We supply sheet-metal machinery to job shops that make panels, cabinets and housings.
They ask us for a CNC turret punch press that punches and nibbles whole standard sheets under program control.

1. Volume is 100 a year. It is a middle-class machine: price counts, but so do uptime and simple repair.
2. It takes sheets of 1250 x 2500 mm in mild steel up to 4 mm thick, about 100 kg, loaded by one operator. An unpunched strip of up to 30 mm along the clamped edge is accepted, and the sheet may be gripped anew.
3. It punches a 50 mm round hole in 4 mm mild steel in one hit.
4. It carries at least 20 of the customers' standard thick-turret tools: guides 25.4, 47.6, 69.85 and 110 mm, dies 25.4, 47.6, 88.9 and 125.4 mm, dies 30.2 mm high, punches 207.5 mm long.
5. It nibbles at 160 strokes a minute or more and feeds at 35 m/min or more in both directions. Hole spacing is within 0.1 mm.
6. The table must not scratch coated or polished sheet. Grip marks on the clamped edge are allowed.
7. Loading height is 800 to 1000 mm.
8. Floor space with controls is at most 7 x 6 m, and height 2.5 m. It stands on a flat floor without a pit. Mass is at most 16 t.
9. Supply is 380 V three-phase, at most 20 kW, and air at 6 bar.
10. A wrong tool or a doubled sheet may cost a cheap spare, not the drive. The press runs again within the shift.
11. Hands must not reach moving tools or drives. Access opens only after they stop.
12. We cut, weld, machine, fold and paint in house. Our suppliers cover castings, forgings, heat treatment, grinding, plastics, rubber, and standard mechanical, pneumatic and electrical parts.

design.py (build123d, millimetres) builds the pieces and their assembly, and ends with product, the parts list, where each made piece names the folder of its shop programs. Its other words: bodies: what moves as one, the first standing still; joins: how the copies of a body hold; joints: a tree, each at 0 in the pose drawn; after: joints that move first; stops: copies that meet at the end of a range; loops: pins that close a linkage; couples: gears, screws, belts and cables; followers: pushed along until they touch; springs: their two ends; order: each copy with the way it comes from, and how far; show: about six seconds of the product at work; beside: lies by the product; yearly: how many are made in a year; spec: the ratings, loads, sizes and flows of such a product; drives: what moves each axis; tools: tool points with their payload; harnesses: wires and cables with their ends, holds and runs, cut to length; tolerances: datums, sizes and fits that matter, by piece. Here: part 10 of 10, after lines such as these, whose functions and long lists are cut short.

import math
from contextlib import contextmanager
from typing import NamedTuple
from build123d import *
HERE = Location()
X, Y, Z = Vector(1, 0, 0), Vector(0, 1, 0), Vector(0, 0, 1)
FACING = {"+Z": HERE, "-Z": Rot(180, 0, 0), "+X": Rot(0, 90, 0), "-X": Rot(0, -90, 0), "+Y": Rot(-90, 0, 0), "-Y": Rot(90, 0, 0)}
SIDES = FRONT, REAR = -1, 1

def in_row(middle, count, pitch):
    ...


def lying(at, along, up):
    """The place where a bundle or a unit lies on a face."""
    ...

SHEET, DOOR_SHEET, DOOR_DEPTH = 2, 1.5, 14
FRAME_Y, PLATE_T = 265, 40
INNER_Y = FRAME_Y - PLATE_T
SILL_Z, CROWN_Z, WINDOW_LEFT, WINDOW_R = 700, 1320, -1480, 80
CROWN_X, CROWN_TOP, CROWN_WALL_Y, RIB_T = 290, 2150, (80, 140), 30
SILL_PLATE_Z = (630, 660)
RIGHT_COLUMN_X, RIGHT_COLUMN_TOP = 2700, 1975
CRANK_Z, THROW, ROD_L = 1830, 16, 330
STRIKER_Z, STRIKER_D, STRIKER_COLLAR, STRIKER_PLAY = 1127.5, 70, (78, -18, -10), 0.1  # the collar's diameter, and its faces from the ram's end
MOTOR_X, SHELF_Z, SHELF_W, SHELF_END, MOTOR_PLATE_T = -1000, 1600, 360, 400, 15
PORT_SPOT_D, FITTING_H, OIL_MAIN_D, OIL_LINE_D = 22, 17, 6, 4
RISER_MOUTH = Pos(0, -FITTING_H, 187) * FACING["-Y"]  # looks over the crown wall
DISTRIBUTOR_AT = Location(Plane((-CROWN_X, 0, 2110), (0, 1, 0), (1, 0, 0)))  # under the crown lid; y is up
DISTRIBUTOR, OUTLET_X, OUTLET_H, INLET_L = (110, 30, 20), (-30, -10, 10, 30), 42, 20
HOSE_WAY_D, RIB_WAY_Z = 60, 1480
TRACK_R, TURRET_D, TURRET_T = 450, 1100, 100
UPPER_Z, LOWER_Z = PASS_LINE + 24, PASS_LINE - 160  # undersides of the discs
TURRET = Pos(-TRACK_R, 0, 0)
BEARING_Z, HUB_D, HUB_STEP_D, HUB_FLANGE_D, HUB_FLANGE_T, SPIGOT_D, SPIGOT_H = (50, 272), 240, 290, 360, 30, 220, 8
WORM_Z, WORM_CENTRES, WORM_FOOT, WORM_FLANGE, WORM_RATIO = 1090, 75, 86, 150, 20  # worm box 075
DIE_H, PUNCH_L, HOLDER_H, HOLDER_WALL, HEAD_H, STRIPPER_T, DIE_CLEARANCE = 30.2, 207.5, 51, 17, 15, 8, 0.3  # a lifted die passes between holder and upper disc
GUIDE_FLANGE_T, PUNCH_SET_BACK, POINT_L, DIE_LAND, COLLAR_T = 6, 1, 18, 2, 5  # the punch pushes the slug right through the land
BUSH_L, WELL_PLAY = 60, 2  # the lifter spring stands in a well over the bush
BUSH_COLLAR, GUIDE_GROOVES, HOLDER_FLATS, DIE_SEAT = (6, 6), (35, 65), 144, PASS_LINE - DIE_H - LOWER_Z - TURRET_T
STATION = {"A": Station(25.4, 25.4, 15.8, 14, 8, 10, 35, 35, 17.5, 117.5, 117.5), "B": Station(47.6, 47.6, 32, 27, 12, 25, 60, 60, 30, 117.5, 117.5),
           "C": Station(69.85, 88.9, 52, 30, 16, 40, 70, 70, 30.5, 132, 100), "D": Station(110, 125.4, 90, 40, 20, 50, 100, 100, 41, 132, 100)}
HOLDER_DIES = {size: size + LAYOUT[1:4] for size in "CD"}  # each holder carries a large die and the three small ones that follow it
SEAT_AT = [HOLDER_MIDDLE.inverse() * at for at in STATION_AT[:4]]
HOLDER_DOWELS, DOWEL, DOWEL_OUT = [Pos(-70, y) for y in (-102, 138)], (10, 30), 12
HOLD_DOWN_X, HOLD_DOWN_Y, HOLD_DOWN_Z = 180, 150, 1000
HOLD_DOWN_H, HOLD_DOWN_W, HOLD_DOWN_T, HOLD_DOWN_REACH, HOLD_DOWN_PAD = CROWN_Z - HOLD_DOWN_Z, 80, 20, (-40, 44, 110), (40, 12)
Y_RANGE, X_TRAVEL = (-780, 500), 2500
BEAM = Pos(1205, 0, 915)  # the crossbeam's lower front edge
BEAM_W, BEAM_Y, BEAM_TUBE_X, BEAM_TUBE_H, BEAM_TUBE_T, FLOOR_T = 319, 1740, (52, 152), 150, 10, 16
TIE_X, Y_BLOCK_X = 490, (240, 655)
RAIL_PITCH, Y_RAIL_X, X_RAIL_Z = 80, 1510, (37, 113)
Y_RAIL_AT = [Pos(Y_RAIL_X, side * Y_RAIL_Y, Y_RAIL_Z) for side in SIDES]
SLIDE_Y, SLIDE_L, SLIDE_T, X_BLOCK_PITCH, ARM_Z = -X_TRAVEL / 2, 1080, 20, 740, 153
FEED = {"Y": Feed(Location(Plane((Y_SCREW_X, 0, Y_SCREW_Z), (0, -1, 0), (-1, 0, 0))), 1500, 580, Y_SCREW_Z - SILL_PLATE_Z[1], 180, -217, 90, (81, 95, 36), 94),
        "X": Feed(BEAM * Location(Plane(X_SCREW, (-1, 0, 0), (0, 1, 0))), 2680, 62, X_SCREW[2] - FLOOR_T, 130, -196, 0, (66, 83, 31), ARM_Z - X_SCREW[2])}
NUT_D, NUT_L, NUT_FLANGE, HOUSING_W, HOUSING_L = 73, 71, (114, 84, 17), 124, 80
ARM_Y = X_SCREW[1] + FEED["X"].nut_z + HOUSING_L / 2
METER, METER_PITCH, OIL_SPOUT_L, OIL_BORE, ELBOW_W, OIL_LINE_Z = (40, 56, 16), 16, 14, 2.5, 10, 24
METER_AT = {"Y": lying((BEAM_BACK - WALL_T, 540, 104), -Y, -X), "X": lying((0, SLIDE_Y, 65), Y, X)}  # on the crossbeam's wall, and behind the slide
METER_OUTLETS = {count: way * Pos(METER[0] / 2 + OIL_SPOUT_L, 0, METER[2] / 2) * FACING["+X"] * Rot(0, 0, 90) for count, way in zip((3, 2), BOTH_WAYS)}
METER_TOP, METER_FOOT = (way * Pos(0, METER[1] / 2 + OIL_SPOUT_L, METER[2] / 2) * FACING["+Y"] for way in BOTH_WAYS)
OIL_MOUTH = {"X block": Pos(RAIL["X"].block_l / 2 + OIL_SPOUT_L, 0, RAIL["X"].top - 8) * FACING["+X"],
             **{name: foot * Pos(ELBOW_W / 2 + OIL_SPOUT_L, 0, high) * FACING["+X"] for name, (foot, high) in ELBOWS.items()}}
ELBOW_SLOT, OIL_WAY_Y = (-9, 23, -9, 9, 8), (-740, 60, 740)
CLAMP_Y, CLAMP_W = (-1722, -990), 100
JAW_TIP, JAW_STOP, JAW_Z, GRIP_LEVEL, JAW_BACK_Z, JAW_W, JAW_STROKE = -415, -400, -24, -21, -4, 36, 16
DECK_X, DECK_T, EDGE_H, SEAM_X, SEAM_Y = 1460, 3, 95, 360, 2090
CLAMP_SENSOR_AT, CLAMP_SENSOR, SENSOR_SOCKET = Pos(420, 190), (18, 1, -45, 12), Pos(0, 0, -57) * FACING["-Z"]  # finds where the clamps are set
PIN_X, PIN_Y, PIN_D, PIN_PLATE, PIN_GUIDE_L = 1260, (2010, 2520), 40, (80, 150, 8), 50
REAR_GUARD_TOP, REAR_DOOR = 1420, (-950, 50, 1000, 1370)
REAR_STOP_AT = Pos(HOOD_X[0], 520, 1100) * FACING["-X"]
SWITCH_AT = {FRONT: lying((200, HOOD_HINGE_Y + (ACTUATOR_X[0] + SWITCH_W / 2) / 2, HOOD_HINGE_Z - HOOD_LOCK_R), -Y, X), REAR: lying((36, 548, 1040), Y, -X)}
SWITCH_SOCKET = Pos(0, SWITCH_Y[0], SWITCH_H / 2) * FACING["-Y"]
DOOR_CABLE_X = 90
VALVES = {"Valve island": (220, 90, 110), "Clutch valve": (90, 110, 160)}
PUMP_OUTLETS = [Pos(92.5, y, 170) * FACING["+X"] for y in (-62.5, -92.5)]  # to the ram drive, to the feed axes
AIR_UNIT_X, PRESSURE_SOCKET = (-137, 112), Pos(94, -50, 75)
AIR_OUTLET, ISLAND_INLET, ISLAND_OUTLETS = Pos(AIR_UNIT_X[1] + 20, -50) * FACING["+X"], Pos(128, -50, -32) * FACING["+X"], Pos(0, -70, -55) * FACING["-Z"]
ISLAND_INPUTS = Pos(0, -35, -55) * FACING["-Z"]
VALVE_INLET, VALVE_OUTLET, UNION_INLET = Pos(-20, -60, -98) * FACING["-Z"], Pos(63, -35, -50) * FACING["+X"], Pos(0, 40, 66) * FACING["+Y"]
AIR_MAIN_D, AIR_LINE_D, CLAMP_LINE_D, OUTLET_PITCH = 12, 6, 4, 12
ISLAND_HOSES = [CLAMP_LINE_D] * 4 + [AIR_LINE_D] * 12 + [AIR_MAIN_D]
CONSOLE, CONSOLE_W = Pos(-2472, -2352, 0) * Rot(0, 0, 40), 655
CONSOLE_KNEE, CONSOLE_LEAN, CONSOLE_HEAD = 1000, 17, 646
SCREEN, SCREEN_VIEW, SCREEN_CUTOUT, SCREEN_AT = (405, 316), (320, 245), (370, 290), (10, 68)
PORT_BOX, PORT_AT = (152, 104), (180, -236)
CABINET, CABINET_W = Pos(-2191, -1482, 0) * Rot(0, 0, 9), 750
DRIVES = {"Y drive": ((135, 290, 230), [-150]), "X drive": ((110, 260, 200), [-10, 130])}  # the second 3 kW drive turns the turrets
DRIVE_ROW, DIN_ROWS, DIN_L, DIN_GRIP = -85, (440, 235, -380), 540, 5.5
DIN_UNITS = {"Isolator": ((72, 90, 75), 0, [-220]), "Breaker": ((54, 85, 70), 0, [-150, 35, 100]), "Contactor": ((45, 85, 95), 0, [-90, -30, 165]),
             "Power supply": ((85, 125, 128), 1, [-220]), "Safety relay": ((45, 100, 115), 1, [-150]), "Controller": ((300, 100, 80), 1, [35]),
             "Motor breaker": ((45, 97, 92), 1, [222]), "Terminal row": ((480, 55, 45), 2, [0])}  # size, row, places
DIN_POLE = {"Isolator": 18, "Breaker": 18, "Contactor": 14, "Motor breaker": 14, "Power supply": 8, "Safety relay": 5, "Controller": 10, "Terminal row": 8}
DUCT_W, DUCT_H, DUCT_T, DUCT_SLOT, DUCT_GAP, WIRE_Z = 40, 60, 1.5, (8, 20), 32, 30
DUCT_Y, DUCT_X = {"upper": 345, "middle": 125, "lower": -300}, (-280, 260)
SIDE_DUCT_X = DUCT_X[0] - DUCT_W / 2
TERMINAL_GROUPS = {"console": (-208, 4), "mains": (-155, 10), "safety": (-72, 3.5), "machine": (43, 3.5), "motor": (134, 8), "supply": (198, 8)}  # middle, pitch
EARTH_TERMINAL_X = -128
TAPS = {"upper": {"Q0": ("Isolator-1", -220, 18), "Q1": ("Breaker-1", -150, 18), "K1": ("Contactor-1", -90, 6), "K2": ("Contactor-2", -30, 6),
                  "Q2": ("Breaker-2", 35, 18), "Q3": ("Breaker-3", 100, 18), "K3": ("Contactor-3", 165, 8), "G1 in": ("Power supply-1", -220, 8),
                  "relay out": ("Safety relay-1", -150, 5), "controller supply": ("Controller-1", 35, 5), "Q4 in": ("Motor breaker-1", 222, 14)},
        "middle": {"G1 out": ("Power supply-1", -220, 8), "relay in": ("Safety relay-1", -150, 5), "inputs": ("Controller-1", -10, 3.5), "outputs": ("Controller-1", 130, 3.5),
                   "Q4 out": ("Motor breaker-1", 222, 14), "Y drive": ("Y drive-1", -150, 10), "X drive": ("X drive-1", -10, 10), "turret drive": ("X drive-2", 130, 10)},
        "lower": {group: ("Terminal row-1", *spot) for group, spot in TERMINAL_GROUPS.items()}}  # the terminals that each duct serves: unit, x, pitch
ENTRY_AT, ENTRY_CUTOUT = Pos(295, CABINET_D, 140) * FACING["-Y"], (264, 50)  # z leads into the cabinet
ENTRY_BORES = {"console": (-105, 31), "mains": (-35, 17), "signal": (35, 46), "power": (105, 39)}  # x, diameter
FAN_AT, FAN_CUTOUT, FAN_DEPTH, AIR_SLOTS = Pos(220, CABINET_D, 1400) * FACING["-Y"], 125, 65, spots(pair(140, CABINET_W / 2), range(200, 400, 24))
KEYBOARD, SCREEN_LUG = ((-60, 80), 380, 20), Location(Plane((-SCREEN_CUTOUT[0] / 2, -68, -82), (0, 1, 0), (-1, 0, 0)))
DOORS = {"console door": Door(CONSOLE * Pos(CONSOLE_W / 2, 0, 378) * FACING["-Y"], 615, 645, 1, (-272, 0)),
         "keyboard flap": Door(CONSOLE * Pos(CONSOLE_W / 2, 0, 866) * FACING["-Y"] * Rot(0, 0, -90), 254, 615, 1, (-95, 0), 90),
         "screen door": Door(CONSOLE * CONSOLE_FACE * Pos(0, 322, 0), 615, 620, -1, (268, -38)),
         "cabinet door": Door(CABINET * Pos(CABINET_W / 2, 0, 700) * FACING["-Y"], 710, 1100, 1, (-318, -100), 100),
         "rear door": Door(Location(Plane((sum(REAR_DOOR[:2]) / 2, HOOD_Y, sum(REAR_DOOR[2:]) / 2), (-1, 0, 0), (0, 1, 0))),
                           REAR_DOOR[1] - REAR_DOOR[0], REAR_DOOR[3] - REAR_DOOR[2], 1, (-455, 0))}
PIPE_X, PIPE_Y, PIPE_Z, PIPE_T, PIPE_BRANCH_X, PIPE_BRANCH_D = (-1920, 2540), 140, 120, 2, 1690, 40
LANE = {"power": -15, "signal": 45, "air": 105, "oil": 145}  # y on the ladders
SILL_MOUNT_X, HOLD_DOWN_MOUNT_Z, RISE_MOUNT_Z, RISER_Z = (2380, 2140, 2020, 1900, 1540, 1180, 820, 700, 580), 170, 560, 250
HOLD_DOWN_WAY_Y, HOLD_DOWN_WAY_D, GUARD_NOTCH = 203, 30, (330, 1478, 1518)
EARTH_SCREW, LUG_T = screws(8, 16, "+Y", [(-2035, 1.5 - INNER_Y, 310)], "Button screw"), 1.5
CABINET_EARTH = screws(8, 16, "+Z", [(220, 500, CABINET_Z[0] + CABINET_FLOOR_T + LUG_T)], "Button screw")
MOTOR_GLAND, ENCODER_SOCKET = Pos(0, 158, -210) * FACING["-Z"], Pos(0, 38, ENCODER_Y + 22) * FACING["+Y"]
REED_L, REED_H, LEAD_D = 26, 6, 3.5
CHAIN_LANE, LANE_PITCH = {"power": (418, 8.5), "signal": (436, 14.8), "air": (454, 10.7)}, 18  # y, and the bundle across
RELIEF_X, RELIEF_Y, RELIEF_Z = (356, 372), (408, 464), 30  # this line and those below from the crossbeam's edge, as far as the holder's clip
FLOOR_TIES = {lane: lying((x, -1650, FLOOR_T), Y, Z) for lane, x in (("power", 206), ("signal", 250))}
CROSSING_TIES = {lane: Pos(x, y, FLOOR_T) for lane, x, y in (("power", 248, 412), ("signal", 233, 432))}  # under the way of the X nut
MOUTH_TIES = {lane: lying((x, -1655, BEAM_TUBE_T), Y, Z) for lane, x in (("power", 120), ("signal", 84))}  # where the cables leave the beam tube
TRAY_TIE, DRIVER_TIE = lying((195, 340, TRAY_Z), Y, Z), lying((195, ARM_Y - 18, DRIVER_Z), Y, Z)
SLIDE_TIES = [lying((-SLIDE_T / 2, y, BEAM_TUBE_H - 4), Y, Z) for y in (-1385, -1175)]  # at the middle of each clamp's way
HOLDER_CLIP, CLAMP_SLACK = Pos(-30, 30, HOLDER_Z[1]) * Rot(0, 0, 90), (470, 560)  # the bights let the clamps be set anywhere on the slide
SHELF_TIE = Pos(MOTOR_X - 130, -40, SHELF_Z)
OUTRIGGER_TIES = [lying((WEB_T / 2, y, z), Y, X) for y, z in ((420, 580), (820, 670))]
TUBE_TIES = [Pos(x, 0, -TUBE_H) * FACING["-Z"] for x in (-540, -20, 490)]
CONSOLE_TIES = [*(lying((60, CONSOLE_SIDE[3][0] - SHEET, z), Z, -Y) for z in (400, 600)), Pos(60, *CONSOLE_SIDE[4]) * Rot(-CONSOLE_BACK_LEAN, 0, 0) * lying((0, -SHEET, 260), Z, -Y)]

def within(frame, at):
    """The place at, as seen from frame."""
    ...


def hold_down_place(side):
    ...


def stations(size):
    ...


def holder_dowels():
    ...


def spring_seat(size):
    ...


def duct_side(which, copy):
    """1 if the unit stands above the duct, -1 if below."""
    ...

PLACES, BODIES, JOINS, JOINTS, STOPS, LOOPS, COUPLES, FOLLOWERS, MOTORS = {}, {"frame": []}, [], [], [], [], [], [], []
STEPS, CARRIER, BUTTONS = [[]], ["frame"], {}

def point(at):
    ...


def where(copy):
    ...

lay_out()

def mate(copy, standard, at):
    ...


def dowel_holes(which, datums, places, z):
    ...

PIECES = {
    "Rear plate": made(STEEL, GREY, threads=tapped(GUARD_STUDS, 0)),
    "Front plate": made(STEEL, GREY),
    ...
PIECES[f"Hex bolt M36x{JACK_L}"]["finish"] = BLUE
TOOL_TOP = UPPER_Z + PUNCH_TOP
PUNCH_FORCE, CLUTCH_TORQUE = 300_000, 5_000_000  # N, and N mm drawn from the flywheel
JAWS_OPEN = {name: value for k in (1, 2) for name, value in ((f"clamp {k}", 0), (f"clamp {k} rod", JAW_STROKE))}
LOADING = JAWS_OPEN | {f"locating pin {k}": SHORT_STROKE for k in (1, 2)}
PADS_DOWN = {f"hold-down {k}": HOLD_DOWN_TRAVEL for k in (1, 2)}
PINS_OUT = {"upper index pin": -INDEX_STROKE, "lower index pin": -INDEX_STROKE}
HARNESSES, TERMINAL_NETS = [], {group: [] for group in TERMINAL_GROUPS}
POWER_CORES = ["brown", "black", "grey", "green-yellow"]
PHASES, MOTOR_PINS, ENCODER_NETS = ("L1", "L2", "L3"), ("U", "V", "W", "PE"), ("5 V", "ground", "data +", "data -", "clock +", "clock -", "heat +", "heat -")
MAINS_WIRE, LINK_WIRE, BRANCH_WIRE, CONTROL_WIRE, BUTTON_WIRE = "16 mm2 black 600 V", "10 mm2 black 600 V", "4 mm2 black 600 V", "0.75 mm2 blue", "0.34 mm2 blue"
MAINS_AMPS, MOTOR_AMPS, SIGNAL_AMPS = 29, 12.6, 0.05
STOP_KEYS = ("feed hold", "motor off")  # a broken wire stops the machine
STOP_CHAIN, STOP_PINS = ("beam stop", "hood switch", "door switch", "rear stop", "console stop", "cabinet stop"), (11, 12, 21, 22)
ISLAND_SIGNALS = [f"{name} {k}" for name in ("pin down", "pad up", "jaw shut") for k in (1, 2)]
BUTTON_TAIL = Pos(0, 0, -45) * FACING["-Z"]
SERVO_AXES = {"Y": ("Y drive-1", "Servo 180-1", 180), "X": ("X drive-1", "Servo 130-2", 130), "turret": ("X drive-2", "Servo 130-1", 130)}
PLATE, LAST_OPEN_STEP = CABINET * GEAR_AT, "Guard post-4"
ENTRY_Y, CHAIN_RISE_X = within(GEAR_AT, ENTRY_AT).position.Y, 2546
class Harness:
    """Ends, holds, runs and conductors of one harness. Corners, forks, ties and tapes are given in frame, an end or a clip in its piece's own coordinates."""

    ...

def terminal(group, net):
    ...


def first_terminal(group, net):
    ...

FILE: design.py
def drive_socket(copy, x, z, side):
    return Pos(x, side * (DRIVES[copy[:7]][0][1] / 2 - 15), z) * FACING["+Y" if side > 0 else "-Y"]


def contact(key, out=False):
    """The terminal by which a button is fed, or the one behind its contact. A key that stops something breaks (1, 2), the others make (3, 4)."""
    return f"{key}.{(1 if key in STOP_KEYS else 3) + out}"


def stop_contacts(name, pins=(1, 2, 3, 4)):
    """The nets of both channels to each side of a link in the stop chain."""
    return dict(zip(pins, (f"stop {channel}{STOP_CHAIN.index(name) + out}" for channel in "AB" for out in (0, 1))))


def on_cabinet(x, y, z):
    return tuple((CABINET * Pos(x, y, z)).position)


def mains_cable():
    h = Harness("Mains", 65, PLATE)
    bore, x = h.entry_bore("mains"), ENTRY_AT.position.X + ENTRY_BORES["mains"][0]
    h.run(h.field_side("mains"), (TERMINAL_GROUPS["mains"][0], -435, WIRE_Z), (x - CABINET_W / 2, ENTRY_Y, 50), bore)
    h.frame = CABINET
    h.run(bore, (x, 900, 140), (60, 1020, 9), h.end("building", None, "open", Pos(-150, 1020, 9) * FACING["+X"]), radius=120)
    h.field_cable("4x10 cable", 16.6, "mains", "building", {net: net for net in (*PHASES, "PE")}, amps=MAINS_AMPS, colours=POWER_CORES)
    h, (x, y, z) = Harness("Cabinet earth", 40, CABINET), CABINET_EARTH.seats[0].position
    start = h.terminals("rail", "Terminal row-1", EARTH_TERMINAL_X, DIN_POLE["Terminal row"], -1)
    h.run(start, tuple(h.seen(start) - Z * 50), (x, y + 80, z + 3), h.end("floor", "Cabinet floor-1", "ring M8", lying((x, y, z - LUG_T), Z, Y)), dressed=True)
    h.wire("PE", "10 mm2 green-yellow", 0, "rail.1", "floor.1")


def motor_cables():
    h, y = Harness("Motor cables", 70, PLATE), LANE["power"]
    bore = h.entry_bore("power")
    h.drive_plugs("ferrule", 20, 110, bore, pitch=10)
    h.run(h.field_side("motor"), (TERMINAL_GROUPS["motor"][0], -445, WIRE_Z), (25, ENTRY_Y, 45), bore)
    h.frame = HERE
    inside = h.run(bore, on_cabinet(400, 800, 140), (-2035, -330, 140), h.fork((-2035, -190, 140), Y), cover="conduit 29")
    h.run(inside, (-2035, -140, 140), (-2035, -140, 230), (-2035, -221, 230),
          h.end("earth", "Front plate-1", "ring M8", lying(EARTH_SCREW.seats[0].position - Y * LUG_T, Y, -Z)), radius=35)
    column = h.column_ties("power", 20, 20, 20, 11.5, 11.5)
    h.run(inside, (-2035, -140, 140), (-1979, y, 165), *column)
    h.run(column[2], (-1979, y, 880), (-1900, -220, 920), h.tape("Front plate-1", lying((-1780, -INNER_Y, 920), X, Y), 8.5), (-1700, -220, 920), (-1651, -175, 990), (-1651, -175, WORM_Z),
          h.servo_plug("turret", "power", 0))
    h.run(column[-1], (-1983, y, 1425), *h.crown_ties("power", 11.5, (0, 1)), (-1280, y, 1425), (-1250, -40, 1605), h.tie("Motor shelf-1", SHELF_TIE, 11.5),
          (MOTOR_X, -40, 1605), (MOTOR_X, -40, 1905), h.end("main motor", "Main motor-1", "screw", MOTOR_GLAND, pitch=2))
    riser = h.run(inside, (-2035, -140, 140), (-2035, -20, 100), (-2035, 122, 100), (2620, 122, 100), h.fork((2620, 122, RISER_Z), Z))
    h.run(riser, (2620, 122, 300), (2573, 161, 560), h.servo_plug("Y", "power", -90))
    arm = h.to_crossbeam("power", riser, (2620, 122, 455))
    mouth = h.run(arm, h.tie("Beam floor-1", CROSSING_TIES["power"], 8.5), (223, 412, 20), (90, 412, 38), (103, 200, 15), h.tie("Beam tube-1", MOUTH_TIES["power"], 8.5))
    h.run(mouth, (112, -1704, 15), (206, -1704, 21), h.tie("Beam floor-1", FLOOR_TIES["power"], 8.5),
          (206, -1600, 21), (184, -1445, 213), h.servo_plug("X", "power", 155, after="@nut arm"))
    for axis, (kind, d, amps) in zip(SERVO_AXES, (("4x2.5 screened cable", 10.1, 11), ("4x1.5 screened chain cable", 8.5, 7.5), ("4x1.5 screened cable", 8.5, 7.5))):
        h.cable(kind, d, f"{axis} drive", f"{axis} motor", [(pin if pin == "PE" else f"{axis} {pin}", pin, k) for pin, k in zip(MOTOR_PINS, (1, 2, 6, 3))], amps, POWER_CORES)
    h.field_cable("4x4 cable", 11.5, "motor", "main motor", {pin: pin for pin in MOTOR_PINS}, amps=MOTOR_AMPS, colours=POWER_CORES)
    h.wire("PE", "10 mm2 green-yellow", 0, f"motor.{terminal('motor', 'PE')}", "earth.1")


def signal_cables():
    h, y = Harness("Signal cables", 55, PLATE), LANE["signal"]
    bore = h.entry_bore("signal")
    h.drive_plugs("D-sub 15", 20, 175, bore, keyed="labelled, and each reaches only its own drive")
    for group in ("safety", "machine"):
        h.run(h.field_side(group), (TERMINAL_GROUPS[group][0], -460, WIRE_Z), (-45, ENTRY_Y, 40), bore, cover="ties")
    h.frame = HERE
    inside = h.run(bore, on_cabinet(330, 800, 140), (-2090, -330, 140), h.fork((-2090, -190, 140), Y), cover="conduit 36")
    column = h.column_ties("signal", 19, 19, 17, 15, 15)
    h.run(inside, (-2090, -80, 140), (-1978, y, 170), *column, cover="ties")
    h.run(column[1], (-1978, y, 580), (-1830, y, 580), (-1830, 300, 580), (-1600, 310, 660), (-1600, 310, 800),
          h.end("island", "Valve island-1", "D-sub 25", Pos(-VALVES["Valve island"][0] / 2, -45) * FACING["-X"]), radius=35)
    h.run(column[2], (-1979, y, 900), (-1920, -221, 955), h.tape("Front plate-1", lying((-1830, -INNER_Y, 955), X, Y), 6.8), (-1790, -221, 955), (-1720, -160, 1000), (-1658, -170, 1005),
          (-1658, -317.5, 1005), h.servo_plug("turret", "encoder", -90))
    fork, arms = h.along_arms("signal", 2 * LEAD_D, column[2], (-1979, y, 890), cover="ties")
    for k, (which, last) in enumerate(zip(("lower", "upper"), arms)):
        x, arm_y, z = h.spots[last]
        for number, state in enumerate(("in", "out"), 2 * k + 1):
            reed = h.reed(f"{which} pin {state}", number)
            h.run(last, (x + 22, arm_y, z), (x + 40, arm_y - 40, z), tuple(h.spots[reed] - X * 35), reed, radius=25)
            h.field_cable("2x0.25 cable", LEAD_D, "machine", reed, {1: "+24 V", 2: reed})
    (stop_x, stop_y, stop_z), jamb = REAR_STOP_AT.position, WINDOW_LEFT - 25
    h.run(fork, (-1520, 54, 890), (jamb, 222, 960), h.tape("Rear plate-1", lying((jamb, INNER_Y, stop_z - 60), Z, -Y), 5.2), (jamb, 222, stop_z), (-1230, 222, stop_z),
          (stop_x + 5, 330, stop_z + 60), h.tape("Rear guard-1", lying((stop_x + SHEET, 380, stop_z + 60), Y, X), 5.2), (stop_x + 5, 415, stop_z + 60), (stop_x + 95, 455, stop_z + 20), (stop_x + 95, stop_y, stop_z),
          h.end("rear stop", BUTTONS["rear"][0], "screw", BUTTON_TAIL, pitch=5), radius=30)
    h.field_cable("4x0.34 cable", 5.2, "safety", "rear stop", stop_contacts("rear stop", STOP_PINS))
    services = h.run(column[-1], (-1980, y, 1500), (-1908, y, 1712), h.fork((-1908, 250, 1712), Y), radius=35)
    h.run(services, (-1908, 300, 1712), (-1840, 330, 1712), h.end("oil pump", "Oil pump-1", "M12 4", Pos(40, -65, 250)), radius=35)
    h.run(services, (-1908, 295, 1712), (-1920, 268, 1420), h.tape("Rear plate-1", lying((-1920, FRAME_Y, 1285), Z, Y), 4.8),
          (-1920, 268, 1255), (-1944, 315, 1195), h.end("air pressure", "Air service unit-1", "M12 4", PRESSURE_SOCKET), radius=30)
    crown = h.run(column[-1], (-1980, y, 1427), *h.crown_ties("signal", 13), cover="ties")
    front, rear = (h.run(crown, (-560, y, 1427), (-400, side * 170, 1420), h.fork((-100, side * 170, 1420), X)) for side in SIDES)
    h.run(front, (0, -170, 1420), (0, -170, 1620), (0, -318, 1620), h.end("crank encoder", "Encoder-1", "M12 5", ENCODER_SOCKET), radius=45)
    h.run(front, (240, -170, 1420), (240, -300, 1420), (203, -435, 1420), h.tape("Switch bracket-1", lying((SWITCH_AT[FRONT].position.X, -435, 1380), -Z, X), 5.4),
          (203, -435, 1360), (221, -444, 1330), h.end("hood switch", "Door switch-2", "M12 8", SWITCH_SOCKET), radius=30)
    h.run(rear, (-40, 170, 1420), (DOOR_CABLE_X, 170, 1393), (DOOR_CABLE_X, 400, 1393), h.tape("Rear guard-1", lying((DOOR_CABLE_X, 480, REAR_GUARD_TOP - SHEET), Y, -Z), 5.4), (DOOR_CABLE_X, 548, 1415), (15, 548, 1310),
          h.end("door switch", "Door switch-1", "M12 8", SWITCH_SOCKET), radius=28)
    h.run(rear, (380, 170, 1420), (540, 120, 1420), (540, 120, 1560), (540, 325, 1560), h.end("clutch valve", "Clutch valve-1", "M12 4", Pos(20, -60, -80) * FACING["-Z"]))
    over = (RIGHT_COLUMN_X - 8, 158, RISER_Z + 45)
    riser = h.run(inside, (-2090, -80, 140), (-2090, 158, 100), (*over[:2], 100), h.tape("Right column plate-1", lying((RIGHT_COLUMN_X, over[1], RISER_Z), Z, -X), 16), cover="ties")
    h.run(riser, over, (2627, 154, 600), h.servo_plug("Y", "encoder", -90))
    sensor, sill = CLAMP_SENSOR_AT.position, SILL_PLATE_Z[1]
    h.run(riser, over, (2680, 150, 420), (2660, sensor.Y, 590), (2660, sensor.Y, sill + 3), *(h.tape("Sill plate-1", Pos(x, sensor.Y, sill), 4.8) for x in SILL_MOUNT_X),
          (sensor.X, sensor.Y, sill + 3), h.end("clamp sensor", "Clamp sensor-1", "lead", SENSOR_SOCKET, pitch=1.5), radius=40)
    for name in ("clamp sensor", "air pressure"):
        h.field_cable("3x0.34 cable", 4.8, "machine", name, {1: "+24 V", 4: name, **({3: "0 V"} if "sensor" in name else {})})
    arm = h.to_crossbeam("signal", riser, over, (2655, 158, 420))
    tube_end = h.run(arm, h.tie("Beam floor-1", CROSSING_TIES["signal"], CHAIN_LANE["signal"][1]), (76, 428, 36), (76, 200, 18), h.fork((78, -1450, 18), Y))
    mouth = h.run(tube_end, h.tie("Beam tube-1", MOUTH_TIES["signal"], 6.8))
    h.run(mouth, (76, -1722, 16), h.tape("Beam floor-1", Pos(185, -1722, FLOOR_T), 6.8), (250, -1722, 20), h.tie("Beam floor-1", FLOOR_TIES["signal"], 6.8),
          (250, -1610, 20), (244, -1495, 206), h.servo_plug("X", "encoder", -170, after="@nut arm"))
    strip = h.run(tube_end, (78, -1490, 18), (105, -1600, 113), h.end("beam", None, "strip", Pos(105, -1650, 113) * FACING["-Y"], body="crossbeam"))
    keys = ("stop", "clamps", "locating pins")  # start and jog are at the console
    h.buttons("beam", keys, strip, (105, -1687.5, 113), 9)
    cores = {**stop_contacts("beam stop"), 5: "+24 V", **{k: f"{key} key" for k, key in enumerate(keys[1:], 6)}}
    h.field_cable("10x0.34 chain cable", 8, "safety", strip, cores)
    for (core, net), pins in zip(cores.items(), [*([f"stop.{pin}"] for pin in STOP_PINS), [f"{key}.3" for key in keys[1:]], *([f"{key}.4"] for key in keys[1:])]):
        h.wire(net, BUTTON_WIRE, SIGNAL_AMPS, f"beam.{core}", *pins)
    for switch in ("hood switch", "door switch"):
        h.field_cable("6x0.25 cable", 5.4, "safety", switch, stop_contacts(switch) | {5: "lock release", 6: "0 V"}, amps=0.25)
    for axis in SERVO_AXES:
        h.cable("8x0.25 screened twisted-pair chain cable", 6.8, f"{axis} drive", f"{axis} motor", [(f"{axis} {net}", k, k) for k, net in enumerate(ENCODER_NETS, 1)])
    h.field_cable("5x0.34 screened cable", 6, "machine", "crank encoder", {1: "+24 V", 3: "0 V", 4: "crank A", 2: "crank B", 5: "crank top"})
    h.field_cable("3x0.5 cable", 5.2, "machine", "clutch valve", {3: "0 V", 4: "clutch coil 1", 2: "clutch coil 2"}, amps=0.5)
    h.field_cable("3x0.5 cable", 5.2, "machine", "oil pump", {3: "0 V", 1: "pump coil", 4: "oil low"}, amps=1.5)
    h.field_cable("16x0.34 cable", 9, "machine", "island", {25: "0 V", 24: "+24 V", **{k: f"valve coil {k}" for k in range(1, 9)}, **dict(enumerate(ISLAND_SIGNALS, 9))}, amps=0.1)


def console_cables():
    h, door = Harness("Console cables", 50, PLATE), DOORS["screen door"].at
    bore, grommet = h.entry_bore("console"), h.clip("Grommet-1", FACING["+X"])
    h.run(h.field_side("console"), (TERMINAL_GROUPS["console"][0], -450, WIRE_Z), (-185, ENTRY_Y, 40), bore)
    h.run(h.end("bus", "Y drive-1", "RJ45", drive_socket("Y drive-1", -35, 110, -1)), (-185, ENTRY_Y, 110), bore)
    h.frame = CONSOLE
    beside = lambda *p: tuple(within(CONSOLE, CABINET * Pos(*p)).position)
    h.run(bore, beside(190, 820, 140), beside(-90, 820, 10), (60, 680, 10), (60, 470, 60), grommet, radius=90, cover="conduit 23")
    low, middle, high = (h.tie("Console back-1", at, 14) for at in CONSOLE_TIES)
    h.run(grommet, (60, 126, 60), low, middle, (60, 126, CONSOLE_KNEE), high, cover="ties")
    h.run(middle, (60, 126, 940), (60, 10, 856), h.end("keyboard", "Keyboard-1", "lead", Pos(10, -KEYBOARD[1] / 2, -10) * FACING["-Y"]), radius=40)
    h.frame = door
    lug = h.run(high, (-267, 230, -126), (-182, 230, -68), h.tie("Screen-1", within(door, where("Screen-1")) * SCREEN_LUG, 14))
    for name, by, x in (("screen supply", "ferrule", -120), ("screen bus", "RJ45", -80), ("screen USB", "USB-A", -45)):
        h.run(lug, (-182, -145, -68), (x, -145, -27), h.end(name, "Screen-1", by, screen_socket(x)), radius=40)
    strip = h.run(lug, (-182, -40, -68), (-255, -130, -56), h.end("keys", None, "strip", Pos(-255, -170, -56) * FACING["-Y"], body="screen door"))
    keys, stops = ("reference", "single stroke", "cycle start", "continue", "feed hold"), stop_contacts("console stop", (7, 8, 9, 10))
    h.buttons("console", (*keys, "stop"), strip, (-255, -215, -56), 25)
    h.field_cable("10x0.34 cable", 7.5, "console", strip, {1: "+24 V", **{k: f"{key} key" for k, key in enumerate(keys, 2)}, **stops})
    h.wire("+24 V", BUTTON_WIRE, SIGNAL_AMPS, "keys.1", *map(contact, keys))
    for k, key in enumerate(keys, 2):
        h.wire(f"{key} key", BUTTON_WIRE, SIGNAL_AMPS, f"keys.{k}", contact(key, out=True))
    for (core, net), pin in zip(stops.items(), STOP_PINS):
        h.wire(net, BUTTON_WIRE, SIGNAL_AMPS, f"keys.{core}", f"stop.{pin}")
    h.field_cable("3x1 cable", 7, "console", "screen supply", {1: "+24 V", 2: "0 V", 3: "PE"}, amps=2.5, colours=["brown", "blue", "green-yellow"])
    h.cable("Cat6 cable", 6, "bus", "screen bus")
    h.cable("USB cable", 4, "keyboard", "screen USB")
    h = Harness("Port lead", 20, door, "Port box-1")
    h.run(h.end("port", "Port box-1", "lead", Pos(-30, PORT_BOX[1] / 2 - 8, -20) * FACING["+Y"]), (150, -165, -6), (120, -125, -27), h.end("screen", "Screen-1", "USB-A", screen_socket(120)))
    h.cable("USB cable", 4, "port", "screen")


def screen_socket(x):
    return Pos(x - SCREEN_AT[0], -SCREEN_CUTOUT[1] / 2, -41) * FACING["-Y"]


def cabinet_wiring():
    """Terminals of one net in one group are bridged there, and the earth terminals meet in their rail. The first +24 V terminal of a group holds its fuse."""
    built = "@gear plate"
    for name, tags in (("1", ("Q0", "Q1", "K1")), ("4", ("K2", "Q2", "Q3", "K3"))):  # loops over the top row
        h = Harness(f"Links from {tags[0]}", 30, PLATE, built)
        for tag in tags:
            h.terminals(tag, *TAPS["upper"][tag][:2], 14, 1)
        for near, far in zip(tags, tags[1:]):
            h.run(near, *((TAPS["upper"][tag][1], DIN_ROWS[0] + 85, WIRE_Z) for tag in (near, far)), far)
        for phase in PHASES:
            h.wire(name + phase, LINK_WIRE, MAINS_AMPS, *(f"{tag}.{phase}" for tag in tags))
    source, way = ("Controller-1", Pos(115, 0, DIN_GRIP + DIN_UNITS["Controller"][0][2])), [(150, DIN_ROWS[1], 170)]
    for axis, (drive, _, _) in reversed(SERVO_AXES.items()):
        h, x = Harness(f"Bus to {axis} drive", 45, PLATE, built), within(PLATE, where(drive)).position.X
        h.run(h.end("out", source[0], "RJ45", source[1]), *way, (x + 20, 130, 170), h.end("in", drive, "RJ45", drive_socket(drive, 20, 170, 1)))
        h.cable("Cat6 cable", 6, "out", "in")
        source, way = (drive, drive_socket(drive, -20, 170, 1)), [(x - 20, 130, 170)]
    h, first = Harness("Cabinet", 26, PLATE, built), {}
    for which, y in DUCT_Y.items():
        xs, laid = sorted({x for _, x, _ in TAPS[which].values()}), {"duct": f"{which.title()} duct-1", "dressed": True}
        forks = [h.fork((x - 28, y, WIRE_Z), X) for x in xs[:-1]]
        first[which] = h.run(*reversed(forks), **laid)
        for tag, (copy, x, pitch) in TAPS[which].items():
            h.run(forks[min(xs.index(x), len(forks) - 1)], (x, y, WIRE_Z), h.terminals(tag, copy, x, pitch, -duct_side(which, copy)), dressed=True)
    laid = {"duct": "Side duct-1", "dressed": True, "radius": 30}
    middle, upper = (h.run(first[which], (SIDE_DUCT_X, DUCT_Y[which], WIRE_Z), h.fork((SIDE_DUCT_X, DUCT_Y[which] - 40, WIRE_Z), Y), **laid) for which in ("middle", "upper"))
    h.run(first["lower"], (SIDE_DUCT_X, DUCT_Y["lower"], WIRE_Z), middle, upper, **laid)
    h.frame = CABINET
    roof = h.run(upper, h.fork((75, 660, 1260), Z), cover="spiral")
    h.run(roof, (75, 660, 1400), (110, 680, 1400), h.end("fan", "Filter fan-1", "lead", Pos(-FAN_CUTOUT / 2, 0, 40) * FACING["-X"], pitch=3), dressed=True)
    panel = h.run(roof, (75, 660, 1310), (6, 600, 1420), *(h.tape("Cabinet left side-1", lying((SHEET, y, 1420), Y, X), 8) for y in (520, 260)),
                  (6, 155, 1420), h.fork((150, 155, 1420), X), dressed=True, cover="spiral")
    keys = ("reset", "motor on", "oil", "lamp test", "motor off")
    h.buttons("cabinet", (*keys, "stop"), panel, (220, 155, 1420), 30)
    for phase, motor_pin in zip(PHASES, (1, 2, 3)):
        h.wire(phase, MAINS_WIRE, MAINS_AMPS, f"mains.{motor_pin}", f"Q0.{phase}")
        h.wire("3" + phase, MAINS_WIRE, MAINS_AMPS, f"K1.{phase}", f"K2.{phase}")
        for number, amps, tags in (("2", 1, ("Q1", "G1 in")), ("5", 8, ("Q2", "Y drive")), ("6", 11, ("Q3", "X drive", "turret drive")), ("7", MOTOR_AMPS, ("K3", "Q4 in"))):
            h.wire(number + phase, BRANCH_WIRE, amps, *(f"{tag}.{phase}" for tag in tags))
        h.wire(MOTOR_PINS[motor_pin - 1], BRANCH_WIRE, MOTOR_AMPS, f"Q4 out.{phase}", f"motor.{motor_pin}")
    drives = [f"{axis} drive" for axis in SERVO_AXES]
    for k, tag in enumerate(("G1 in", *drives), 7):
        h.wire("PE", "4 mm2 green-yellow", 0, f"supply.{k}", f"{tag}.PE")
    for number, (net, pole, colour) in enumerate((("+24 V", "P", "red"), ("0 V", "M", "blue")), 1):
        h.wire(net, f"4 mm2 {colour}", 10, f"G1 out.{pole}", f"supply.{number}")
        groups = [first_terminal(group, net) for group in ("machine", "safety", "console") if net in TERMINAL_NETS[group]]
        h.wire(net, f"2.5 mm2 {colour}", 6, f"supply.{number}", *groups)
    for net, amps, pins in (("+24 V F1", 3, ["supply.3", "relay in.A1", "relay out.13", "controller supply.P", "fan.P", *map(contact, keys[1:])]),
                            ("0 V", 3, ["supply.4", "relay in.A2", "K1.A2", "K2.A2", "K3.A2", "controller supply.M", "fan.M"]),
                            ("+24 V F2", 3.5, ["supply.5", *(f"{tag}.P" for tag in drives), "outputs.P"]), ("0 V", 1.5, ["supply.6", *(f"{tag}.M" for tag in drives)]),
                            ("K1 coil", 0.3, ["relay out.38", "K1.A1"]), ("K2 coil", 0.3, ["relay out.48", "K2.A1"]), ("K3 coil", 0.3, ["outputs.K3", "K3.A1"]),
                            ("valve supply", 1.8, ["relay out.14", "controller supply.S"]), ("drives run", SIGNAL_AMPS, ["relay out.24", *(f"{tag}.RUN" for tag in drives)]),
                            ("lock request", 0.5, ["outputs.LOCK", "relay out.55"]), ("lock release", 0.5, ["relay out.56", first_terminal("safety", "lock release")]),
                            *((f"reset {k}", SIGNAL_AMPS, pins) for k, pins in enumerate((("relay in.S33", "reset.3"), ("reset.4", "K1.21"), ("K1.22", "K2.21"), ("K2.22", "relay in.S34")), 1))):
        h.wire(net, CONTROL_WIRE, amps, *pins)
    for channel, (feed, back), (near, far) in zip("AB", (("S11", "S12"), ("S21", "S22")), (STOP_PINS[:2], STOP_PINS[2:])):
        start, *_, to_console, from_console, end = (f"stop {channel}{k}" for k in range(len(STOP_CHAIN) + 1))
        for net, pins in ((start, (f"relay in.{feed}", first_terminal("safety", start))), (to_console, [first_terminal(group, to_console) for group in ("safety", "console")]),
                          (from_console, (first_terminal("console", from_console), f"stop.{near}")), (end, (f"stop.{far}", f"relay in.{back}"))):
            h.wire(net, CONTROL_WIRE, SIGNAL_AMPS, *pins)
    used = {"inputs": len(keys) - 1, "outputs": 0}
    for number, key in enumerate(keys[1:], 1):
        h.wire(f"{key} key", BUTTON_WIRE, SIGNAL_AMPS, contact(key, out=True), f"inputs.{number}")
    for group in ("safety", "machine", "console"):
        for number, net in enumerate(TERMINAL_NETS[group], 1):
            if net not in ("+24 V", "0 V", "PE", "lock release") and not net.startswith("stop"):
                strip = "outputs" if "coil" in net else "inputs"
                used[strip] += 1
                h.wire(net, BUTTON_WIRE, SIGNAL_AMPS if strip == "inputs" else 1.5 if "pump" in net else 0.5 if "clutch" in net else 0.1, f"{group}.{number}", f"{strip}.{used[strip]}")

def air_hoses():
    h = Harness("Air supply", 70)
    h.run(h.end("service unit", "Air service unit-1", "fitting", AIR_OUTLET), (-2065, 315, 1050), (-2065, 315, 768), h.end("island", "Valve island-1", "fitting", ISLAND_INLET))
    h.hose(AIR_MAIN_D, "service unit", "island")
    h = Harness("Clutch hose", 48)
    h.run(h.end("valve", "Clutch valve-1", "fitting", VALVE_OUTLET), (445, 300, 1780), (480, 300, 1498), (370, 300, 1498), h.tie("Guard post-3", lying((370, 460, 1492), Y, Z), AIR_MAIN_D),
          (370, 585, 1498), (0, 585, 1540), h.end("union", "Union housing-1", "fitting", UNION_INLET))
    h.hose(AIR_MAIN_D, "valve", "union")
    h, y = Harness("Air and oil hoses", 60, after="Hose chain-1"), LANE["air"]
    outlets = [h.end(f"island {k}", "Valve island-1", "fitting", at * Pos(0, 0, -10)) for k, at in enumerate(in_row(ISLAND_OUTLETS, len(ISLAND_HOSES), OUTLET_PITCH), 1)]
    bundle = h.gather(outlets, 32, (-1800, 335, 636), h.fork((-1800, 335, 600), Z))
    h.gather([h.end("island inputs", "Valve island-1", "screw", ISLAND_INPUTS, pitch=3.5)], 32, (-1800, 335, 636), bundle)
    inside = h.run(bundle, (-1785, 335, 550), (-1785, y, 550), h.fork((-1880, y, 550), X), cover="ties")
    low, *column = h.column_ties("air", 17, 0, 26, 20, 20)
    branch = h.run(inside, (-1979, y, 550), low, (-1979, y, 240), (-1979, PIPE_Y, 135), h.fork((PIPE_BRANCH_X - 40, PIPE_Y, 120), X), radius=45, cover="ties")
    h.run(h.end("pump", "Oil pump-1", "fitting", PUMP_OUTLETS[1]), (-1975, 357.5, 1550), (-1934, 357.5, 1712), (-1934, LANE["oil"], 1712), (-1986, LANE["oil"], 1500),
          *reversed(h.column_ties("oil", 0, *[OIL_LINE_D] * 3)), (-1986, LANE["oil"], 470), (-1979, y, 330), low, radius=45)
    _, across = CHAIN_LANE["air"]
    riser, wall_y = h.tape("Rear plate-1", lying((2590, INNER_Y, RISER_Z), Z, -Y), across), INNER_Y - across / 2
    arm = h.to_crossbeam("air", branch, (2570, PIPE_Y, PIPE_Z), (2590, wall_y, 195), riser, (2590, wall_y, 280), (2590, 185, 385), cover="ties")
    tray = h.run(arm, (336, 454, RELIEF_Z), (345, 436, 115), (301, 436, 115), (301, 436, 186), (195, 436, 186), h.tie("Chain tray-1", TRAY_TIE, across), radius=20, cover="ties")
    driver = h.chain("X", tray, h.tie("Chain driver-1", DRIVER_TIE, across))
    ties = [h.tie("Slide-1", at, d) for at, d in zip(SLIDE_TIES, (8, across))]
    y_in = h.end("Y oil in", "Y oil distributor-1", "fitting", METER_FOOT, after="Y oil distributor-1")
    y_out = h.end("Y oil out", "Y oil distributor-1", "fitting", METER_TOP, after="@crossbeam")
    x_in = h.end("X oil in", "X oil distributor-1", "fitting", METER_TOP)
    meter_y = METER_AT["Y"].position.Y
    h.run(arm, (335, 448, RELIEF_Z), (296, 446, OIL_LINE_Z), (301, meter_y, OIL_LINE_Z), y_in, radius=20)
    h.run(y_out, (301, meter_y, 186), (195, meter_y - 90, 186), tray, radius=20)
    h.run(ties[1], (-10, SLIDE_Y + 50, 153), (METER[2] / 2, SLIDE_Y, 156), x_in, radius=20)
    for start, end in (("pump", y_in), (y_out, x_in)):
        h.hose(OIL_LINE_D, start, end, stuff="PA")
    h.run(driver, (195, ARM_Y + 10, 238), (135, ARM_Y + 15, 225), (100, ARM_Y + 10, 179),
          h.tape("Nut arm-1", lying((65, ARM_Y - 25, ARM_Z + SLIDE_T), X + 2 * Y, Z), across), (40, ARM_Y - 75, 178), (-10, ARM_Y - 125, 156),
          ties[1], h.tape("Slide-1", Pos(0, -105) * SLIDE_TIES[1], 8), ties[0], radius=26, cover="ties")
    for number, (clamp_y, start) in enumerate(zip(CLAMP_Y, ties), 1):
        clip, start_y = h.clip(f"Hose clip-{number}"), h.seen(start).Y
        bight = (start_y + clamp_y + HOLDER_CLIP.position.Y - CLAMP_SLACK[number - 1]) / 2
        h.run(start, (-10, bight, 150), (-24, bight, 215), (-30, clamp_y, 154), clip, radius=24)
        for port_name in h.cylinder(f"clamp {number}", f"Short cylinder-{number + 2}", CLAMP_LINE_D):
            (x, _, z), way_y = h.seen(port_name), clamp_y + (CLAMP_W - CLAMP_LINE_D) / 2 - 0.5
            h.run(clip, (-30, clamp_y + 58, 154), (-92, clamp_y + 58, 154), (-92, way_y, 132), (x, way_y, z + 16), (x, way_y, z), port_name, radius=22)
    h.frame = HERE
    outrigger = [h.tie("Outrigger-3", where("Outrigger-3") * at, 14.4) for at in OUTRIGGER_TIES]
    near, middle, far = (h.tie("Cross tube-4", where("Cross tube-4") * at, d) for at, d in zip(TUBE_TIES, (14.4, 14.4, 12)))
    h.run(branch, (PIPE_BRANCH_X, PIPE_Y, 120), (PIPE_BRANCH_X, PIPE_Y, 300), (1670, -150, 560), (1670, -300, 560), (1693, -380, 580), outrigger[0], (1693, -470, 580), (1693, -770, 670), outrigger[1],
          (1693, -900, 670), (DECK_X, -1340, 785), near, middle, far, radius=32, cover="ties")
    for number, (pin_y, start) in enumerate(zip(PIN_Y, (middle, far)), 1):
        for port_name in h.cylinder(f"locating pin {number}", f"Short cylinder-{number + 4}", AIR_LINE_D):
            h.run(start, (DECK_X, -pin_y, 783), (1400, -pin_y, 783), (1330, -pin_y, h.seen(port_name).Z), port_name)
        x, reed_y, z = h.seen(reed := h.island_reed(f"pin down {number}"))
        h.run(start, (DECK_X, reed_y, 783), (x + 90, reed_y, z - 40), (x, reed_y, z - 40), reed, radius=30)
    h.run(inside, (-1975, y, 550), *column, cover="ties")
    _, arms = h.along_arms("air", 2 * AIR_LINE_D, column[0], (-1975, y, 890), late=2, cover="ties")
    for number, (which, last) in enumerate(zip(("lower", "upper"), arms), 1):
        for port_name in h.cylinder(f"{which} index pin", f"Short cylinder-{number}", AIR_LINE_D):
            (x, _, z), (_, arm_y, arm_z) = h.seen(port_name), h.seen(last)
            h.run(last, *[(x, arm_y, arm_z)] * (which == "lower"), (x, arm_y, z), port_name, radius=38)
    crown = h.run(column[-1], (-1978, y, 1430), *h.crown_ties("air", 20), cover="ties")
    rear = h.run(crown, (-560, y, 1430), (-400, 196, 1450), h.fork((100, 196, 1450), X), cover="ties")
    front = [crown, (-560, y, 1430), (-540, -219, 1470), h.tape("Front plate-1", lying((-450, -INNER_Y, 1470), X, Y), 12), (-370, -196, 1450)]
    for number, (side, way) in enumerate(zip(SIDES, (front, [rear])), 1):
        post = h.tape(f"Hold down bracket-{number}", hold_down_place(side) * lying((HOLD_DOWN_REACH[1], side * 30, HOLD_DOWN_MOUNT_Z), Z, -X), 2 * AIR_LINE_D)
        h.run(*way, (HOLD_DOWN_X, side * HOLD_DOWN_WAY_Y, 1450), (HOLD_DOWN_X, side * HOLD_DOWN_WAY_Y, 1300), post, radius=35)
        for port_name in h.cylinder(f"hold-down {number}", f"Long cylinder-{number}", AIR_LINE_D):
            h.run(post, (HOLD_DOWN_X, side * 245, 1125), (HOLD_DOWN_X, side * 245, h.seen(port_name).Z), port_name, radius=35)
        x, reed_y, z = h.seen(reed := h.island_reed(f"pad up {number}"))
        h.run(post, (h.seen(post).X, side * 180, z + 35), (x + 45, side * 165, z + 35), (x, reed_y, z + 45), reed, radius=20)
    h.run(rear, (380, 196, 1450), (580, 150, 1450), (580, 150, 1560), (580, 325, 1560), h.end("clutch valve", "Clutch valve-1", "fitting", VALVE_INLET))
    h.from_island(AIR_MAIN_D, "clutch valve")


def oil_lines():
    """What drains from the rod and the bearings also runs down the ram."""
    h, y = Harness("Oil main", 50), LANE["oil"]
    inlet = h.end("distributor", "Oil distributor-1", "fitting", Pos(0, -DISTRIBUTOR[1] / 2 - INLET_L, DISTRIBUTOR[2] / 2) * FACING["-Y"])
    h.run(h.end("pump", "Oil pump-1", "fitting", PUMP_OUTLETS[0]), (-1960, 327.5, 1550), (-1932, 327.5, 1692), (-1932, y, 1692), (-1900, y, 1423), *h.crown_ties("oil", OIL_MAIN_D),
          (-570, y, 1423), (-520, y, 1490), (-400, 0, RIB_WAY_Z), (-245, 0, RIB_WAY_Z), (-280, 0, 1950), inlet)
    h.hose(OIL_MAIN_D, "pump", inlet, stuff="PA")
    top, straight = DISTRIBUTOR_AT.position.Z, Pos(0, 0, FITTING_H)
    for y, (name, copy, mouth) in zip(OUTLET_X, (("front bearing", "Oil riser-1", RISER_MOUTH), ("rod", "Oil fitting-2", straight),
                                                 ("ram", "Oil fitting-1", straight), ("rear bearing", "Oil riser-2", RISER_MOUTH))):
        h = Harness(f"Oil to {name}", 50, after=copy if name == "ram" else "Line clip-1")  # the ram's line goes in before the ram
        if name == "ram":
            way = [(-190, y, top), (-276, 45, 1800), h.clip("Line clip-1", after="Line clip-1"), (-276, 45, 1690),
                   *(h.tape("Crown rib-2", lying((-CROWN_X, 45, z), Z, X), OIL_LINE_D) for z in (1590, 1460)), (-288, 45, 1430), (-95, 0, 1430)]
        else:
            way = [(-130, y, top), (0, 0, top + 15)] if name == "rod" else [(-150, y, top), (0, y, 2135)]
        h.run(h.end("distributor", "Oil distributor-1", "fitting", Pos(y, 0, OUTLET_H), after="Line clip-1"), *way, h.end(name, copy, "fitting", mouth))
        h.hose(OIL_LINE_D, "distributor", name, stuff="PA")


def oil_outlets(axis, count, after):
    """The lines from one side of a distributor: to two blocks, and the third to the ball nut."""
    h = Harness(f"{axis} oil, {count} lines", 20, BEAM, after)
    return h, [h.end(f"outlet {k}", f"{axis} oil distributor-1", "fitting", at) for k, at in enumerate(in_row(METER_OUTLETS[count], count, METER_PITCH), 1)]


def oil_to(h, name, number, *way, **more):
    h.hose(OIL_LINE_D, f"outlet {len(h.entry['cables']) + 1}", h.run(*way, h.end(f"{name} {number}", f"{name}-{number}", "fitting", OIL_MOUTH[name], **more)), stuff="PA")


def y_oil_lines():
    """They run along the crossbeam's wall, beside the way of the X nut, and come down to the floor."""
    def along_wall(*ys):
        return [h.tape("Beam wall-1", lying((wall, y, high), Y, -X), 2 * OIL_LINE_D) for y in ys]

    def down_to(name, number, y, mounts=(), past=None):
        """Where the elbow looks outward, the line goes past the block at that x and comes back."""
        x, turn_y, _ = within(BEAM, where(f"{name}-{number}") * OIL_MOUTH[name] * Pos(0, 0, 42)).position
        way = [(wall - 4, y, high), h.tape("Beam wall-1", lying((wall, y, 66), Z, -X), OIL_LINE_D), (wall - 2, y, OIL_LINE_Z),
               *(h.tape("Beam floor-1", Pos(at, y, FLOOR_T), OIL_LINE_D) for at in mounts)]
        if past:
            way += [(past, y, OIL_LINE_Z), (past, turn_y, OIL_LINE_Z)]
        oil_to(h, name, number, start, *way, (x, turn_y if past else y, OIL_LINE_Z), after="@crossbeam")

    (wall, _, high), (front_y, nut_y, rear_y) = METER_AT["Y"].position, OIL_WAY_Y
    h, outlets = oil_outlets("Y", 3, "@Y oil distributor")
    start = h.gather(outlets, 16, (wall - 6, 455, 80), h.tape("Beam wall-1", lying((wall, 430, 80), Y, -X), 2 * OIL_LINE_D))
    start = h.run(start, (wall - 4, 410, 80), (wall - 4, 370, high), *along_wall(340, 225, 110))
    down_to("Y ball nut", 1, nut_y, [380])
    start = h.run(start, *along_wall(*range(-20, -680, -130)))
    down_to("Y block", 1, front_y + 20, [245], Y_BLOCK_X[0] - 20)
    down_to("Y block", 2, front_y, (415, 560))
    h, outlets = oil_outlets("Y", 2, "@crossbeam")
    start = h.gather(outlets, 16, *along_wall(670))
    down_to("Y block", 3, rear_y - 20, [220])
    down_to("Y block", 4, rear_y, [560], Y_BLOCK_X[1])


def x_oil_lines():
    middle, arm_side = METER_AT["X"].position.Z, ARM_Y - HOUSING_L / 2 - 5
    for side, count, blocks in ((FRONT, 2, (1, 3)), (REAR, 3, (2, 4))):
        h, outlets = oil_outlets("X", count, "@Y oil distributor")  # before the slide covers the blocks
        start = h.tape("Slide-1", lying((0, SLIDE_Y + side * 170, middle), Y, X), 2 * OIL_LINE_D)
        for name in outlets:  # each with a bow, so that it can be joined while the slide is held off
            aside = round(h.seen(name).Z - middle)
            h.run(name, (6, SLIDE_Y + side * 102, middle + aside / 2 + math.copysign(22, aside)), start)
        for number, z in zip(blocks, X_RAIL_Z):
            oil_to(h, "X block", number, start, (5, SLIDE_Y + side * 200, middle), (7, SLIDE_Y + side * 280, z))
    oil_to(h, "X ball nut", 1, start, (6, SLIDE_Y + 200, middle), (8, arm_side - 15, 128), (8, arm_side - 2, 161),
           *(h.tape("Nut arm-1", lying((x, arm_side, 161), X, -Y), OIL_LINE_D, after="@nut arm") for x in (34, 130)), after="@X feed")


def harnesses():
    for lay in (mains_cable, motor_cables, signal_cables, console_cables, cabinet_wiring, air_hoses, oil_lines, y_oil_lines, x_oil_lines):
        lay()
    return HARNESSES


product = {
    "name": "CNC turret punch press",
    "yearly": 100,
    "pieces": {name: entry if "bought" in entry else {"folder": name.lower().replace(" ", "_"), **entry} for name, entry in PIECES.items()},
    "bodies": BODIES,
    "joins": JOINS,
    "joints": [j | {"after": PINS_OUT} if j["name"] == "upper turret" else j for j in JOINTS],
    "stops": STOPS,
    "loops": LOOPS,
    "couples": COUPLES,
    "followers": [{"joint": "punch", "between": ["Punch head D-1", "Striker-1"], "toward": 1},
                  {"joint": "guide", "between": ["Punch guide D-1", "Punch D-1"], "toward": -1}, *FOLLOWERS],
    "springs": [{"copy": "Stripping spring D-1", "from": ["guide", [0, 0, UPPER_Z + spring_seat("D")]], "to": ["punch", [0, 0, TOOL_TOP - HEAD_H]]},
                {"copy": "Lifter spring D-1", "from": ["upper turret", [0, 0, UPPER_Z + BUSH_L]], "to": ["guide", [0, 0, UPPER_Z + STATION["D"].top - GUIDE_FLANGE_T]]}],
    "drives": MOTORS,
    "tools": [{"on": "Dovetail bar-1", "at": point(BEAM * Pos(JAW_STOP, SLIDE_Y, JAW_Z)), "payload_kg": 100},  # a 1250 x 2500 x 4 sheet
              {"on": "Striker-1", "at": [0, 0, STRIKER_Z], "payload_kg": 0}],
    "beside": ["Bin trough-1", "Bin end-1", "Bin end-2"],
    "tolerances": {"Lower disc": dowel_holes("disc", [Pos(SPIGOT_D, 0, TURRET_T), Pos(SPIGOT_D / 2, 0, TURRET_T / 2)], holder_dowels(), TURRET_T - DOWEL_OUT),
                   **{f"Die holder {size}": dowel_holes("holder", [HERE, SEAT_AT[0] * Pos(0, STATION[size].die / 2, DIE_SEAT + 5)], HOLDER_DOWELS, DOWEL_OUT) for size in HOLDER_DIES}},
    "harnesses": harnesses(),
    "order": STEPS[0],
    "show": [{"move": {"y axis": Y_RANGE[1], **LOADING}, "seconds": 0.4},  # the sheet is laid against jaws and pin
             {"move": dict.fromkeys(LOADING, 0), "seconds": 0.2},
             {"move": {"x axis": 1500, "y axis": -450, **PINS_OUT}, "seconds": 0.8},
             {"move": {"upper turret": 360}, "seconds": 1},
             {"move": dict.fromkeys(PINS_OUT, 0), "seconds": 0.15},
             {"move": {"crank": 360}, "seconds": 0.4},
             {"move": PADS_DOWN | JAWS_OPEN, "seconds": 0.2},  # the pads hold the sheet while the clamps take a new grip
             {"move": {"x axis": 1200}, "seconds": 0.35},
             {"move": dict.fromkeys(PADS_DOWN | JAWS_OPEN, 0), "seconds": 0.2},
             {"move": {"x axis": 2400, "y axis": 400}, "seconds": 0.8},
             {"move": {"crank": 720}, "seconds": 0.4}],
    "spec": {"size": [None, 5340, 2230],
             "grams": 12_500_000,
             "volts": 380, "watts": 16_000,
             "work": [{"drive": "crank", "by": "motor", "out": "ram", "travel": 2 * THROW, "newtons": PUNCH_FORCE, "rated": CLUTCH_TORQUE}],
             "loads": [{"on": "Striker-1", "newtons": PUNCH_FORCE, "way": [0, 0, 1]}, {"on": "Anvil-1", "newtons": PUNCH_FORCE, "way": [0, 0, -1]}],
             "mates": [*([f"Die {size}-1", f"turret die {size}"] for size in STATION),
                       *([f"Die holder {holder}-1", f"turret die {size} holder", point(TURRET * Pos(0, 0, LOWER_Z + TURRET_T + HOLDER_H) * stations(size)[0]), list(Z)]
                         for size, holder in zip(STATION, "DDCD")),
                       mate("Rail beam-1", "rail bed 35", Y_RAIL_AT[0]),
                       *(mate(f"{axis} motor bracket-1", f"servo {f.motor} input", f.at * Pos(0, 0, f.motor_z) * FACING["-Z"]) for axis, f in FEED.items()),
                       ["Motor plate-1", "IEC 132M base"], ["Countershaft-1", "keyed shaft 35"], ["Air service unit-1", "G1/2"]]},
}
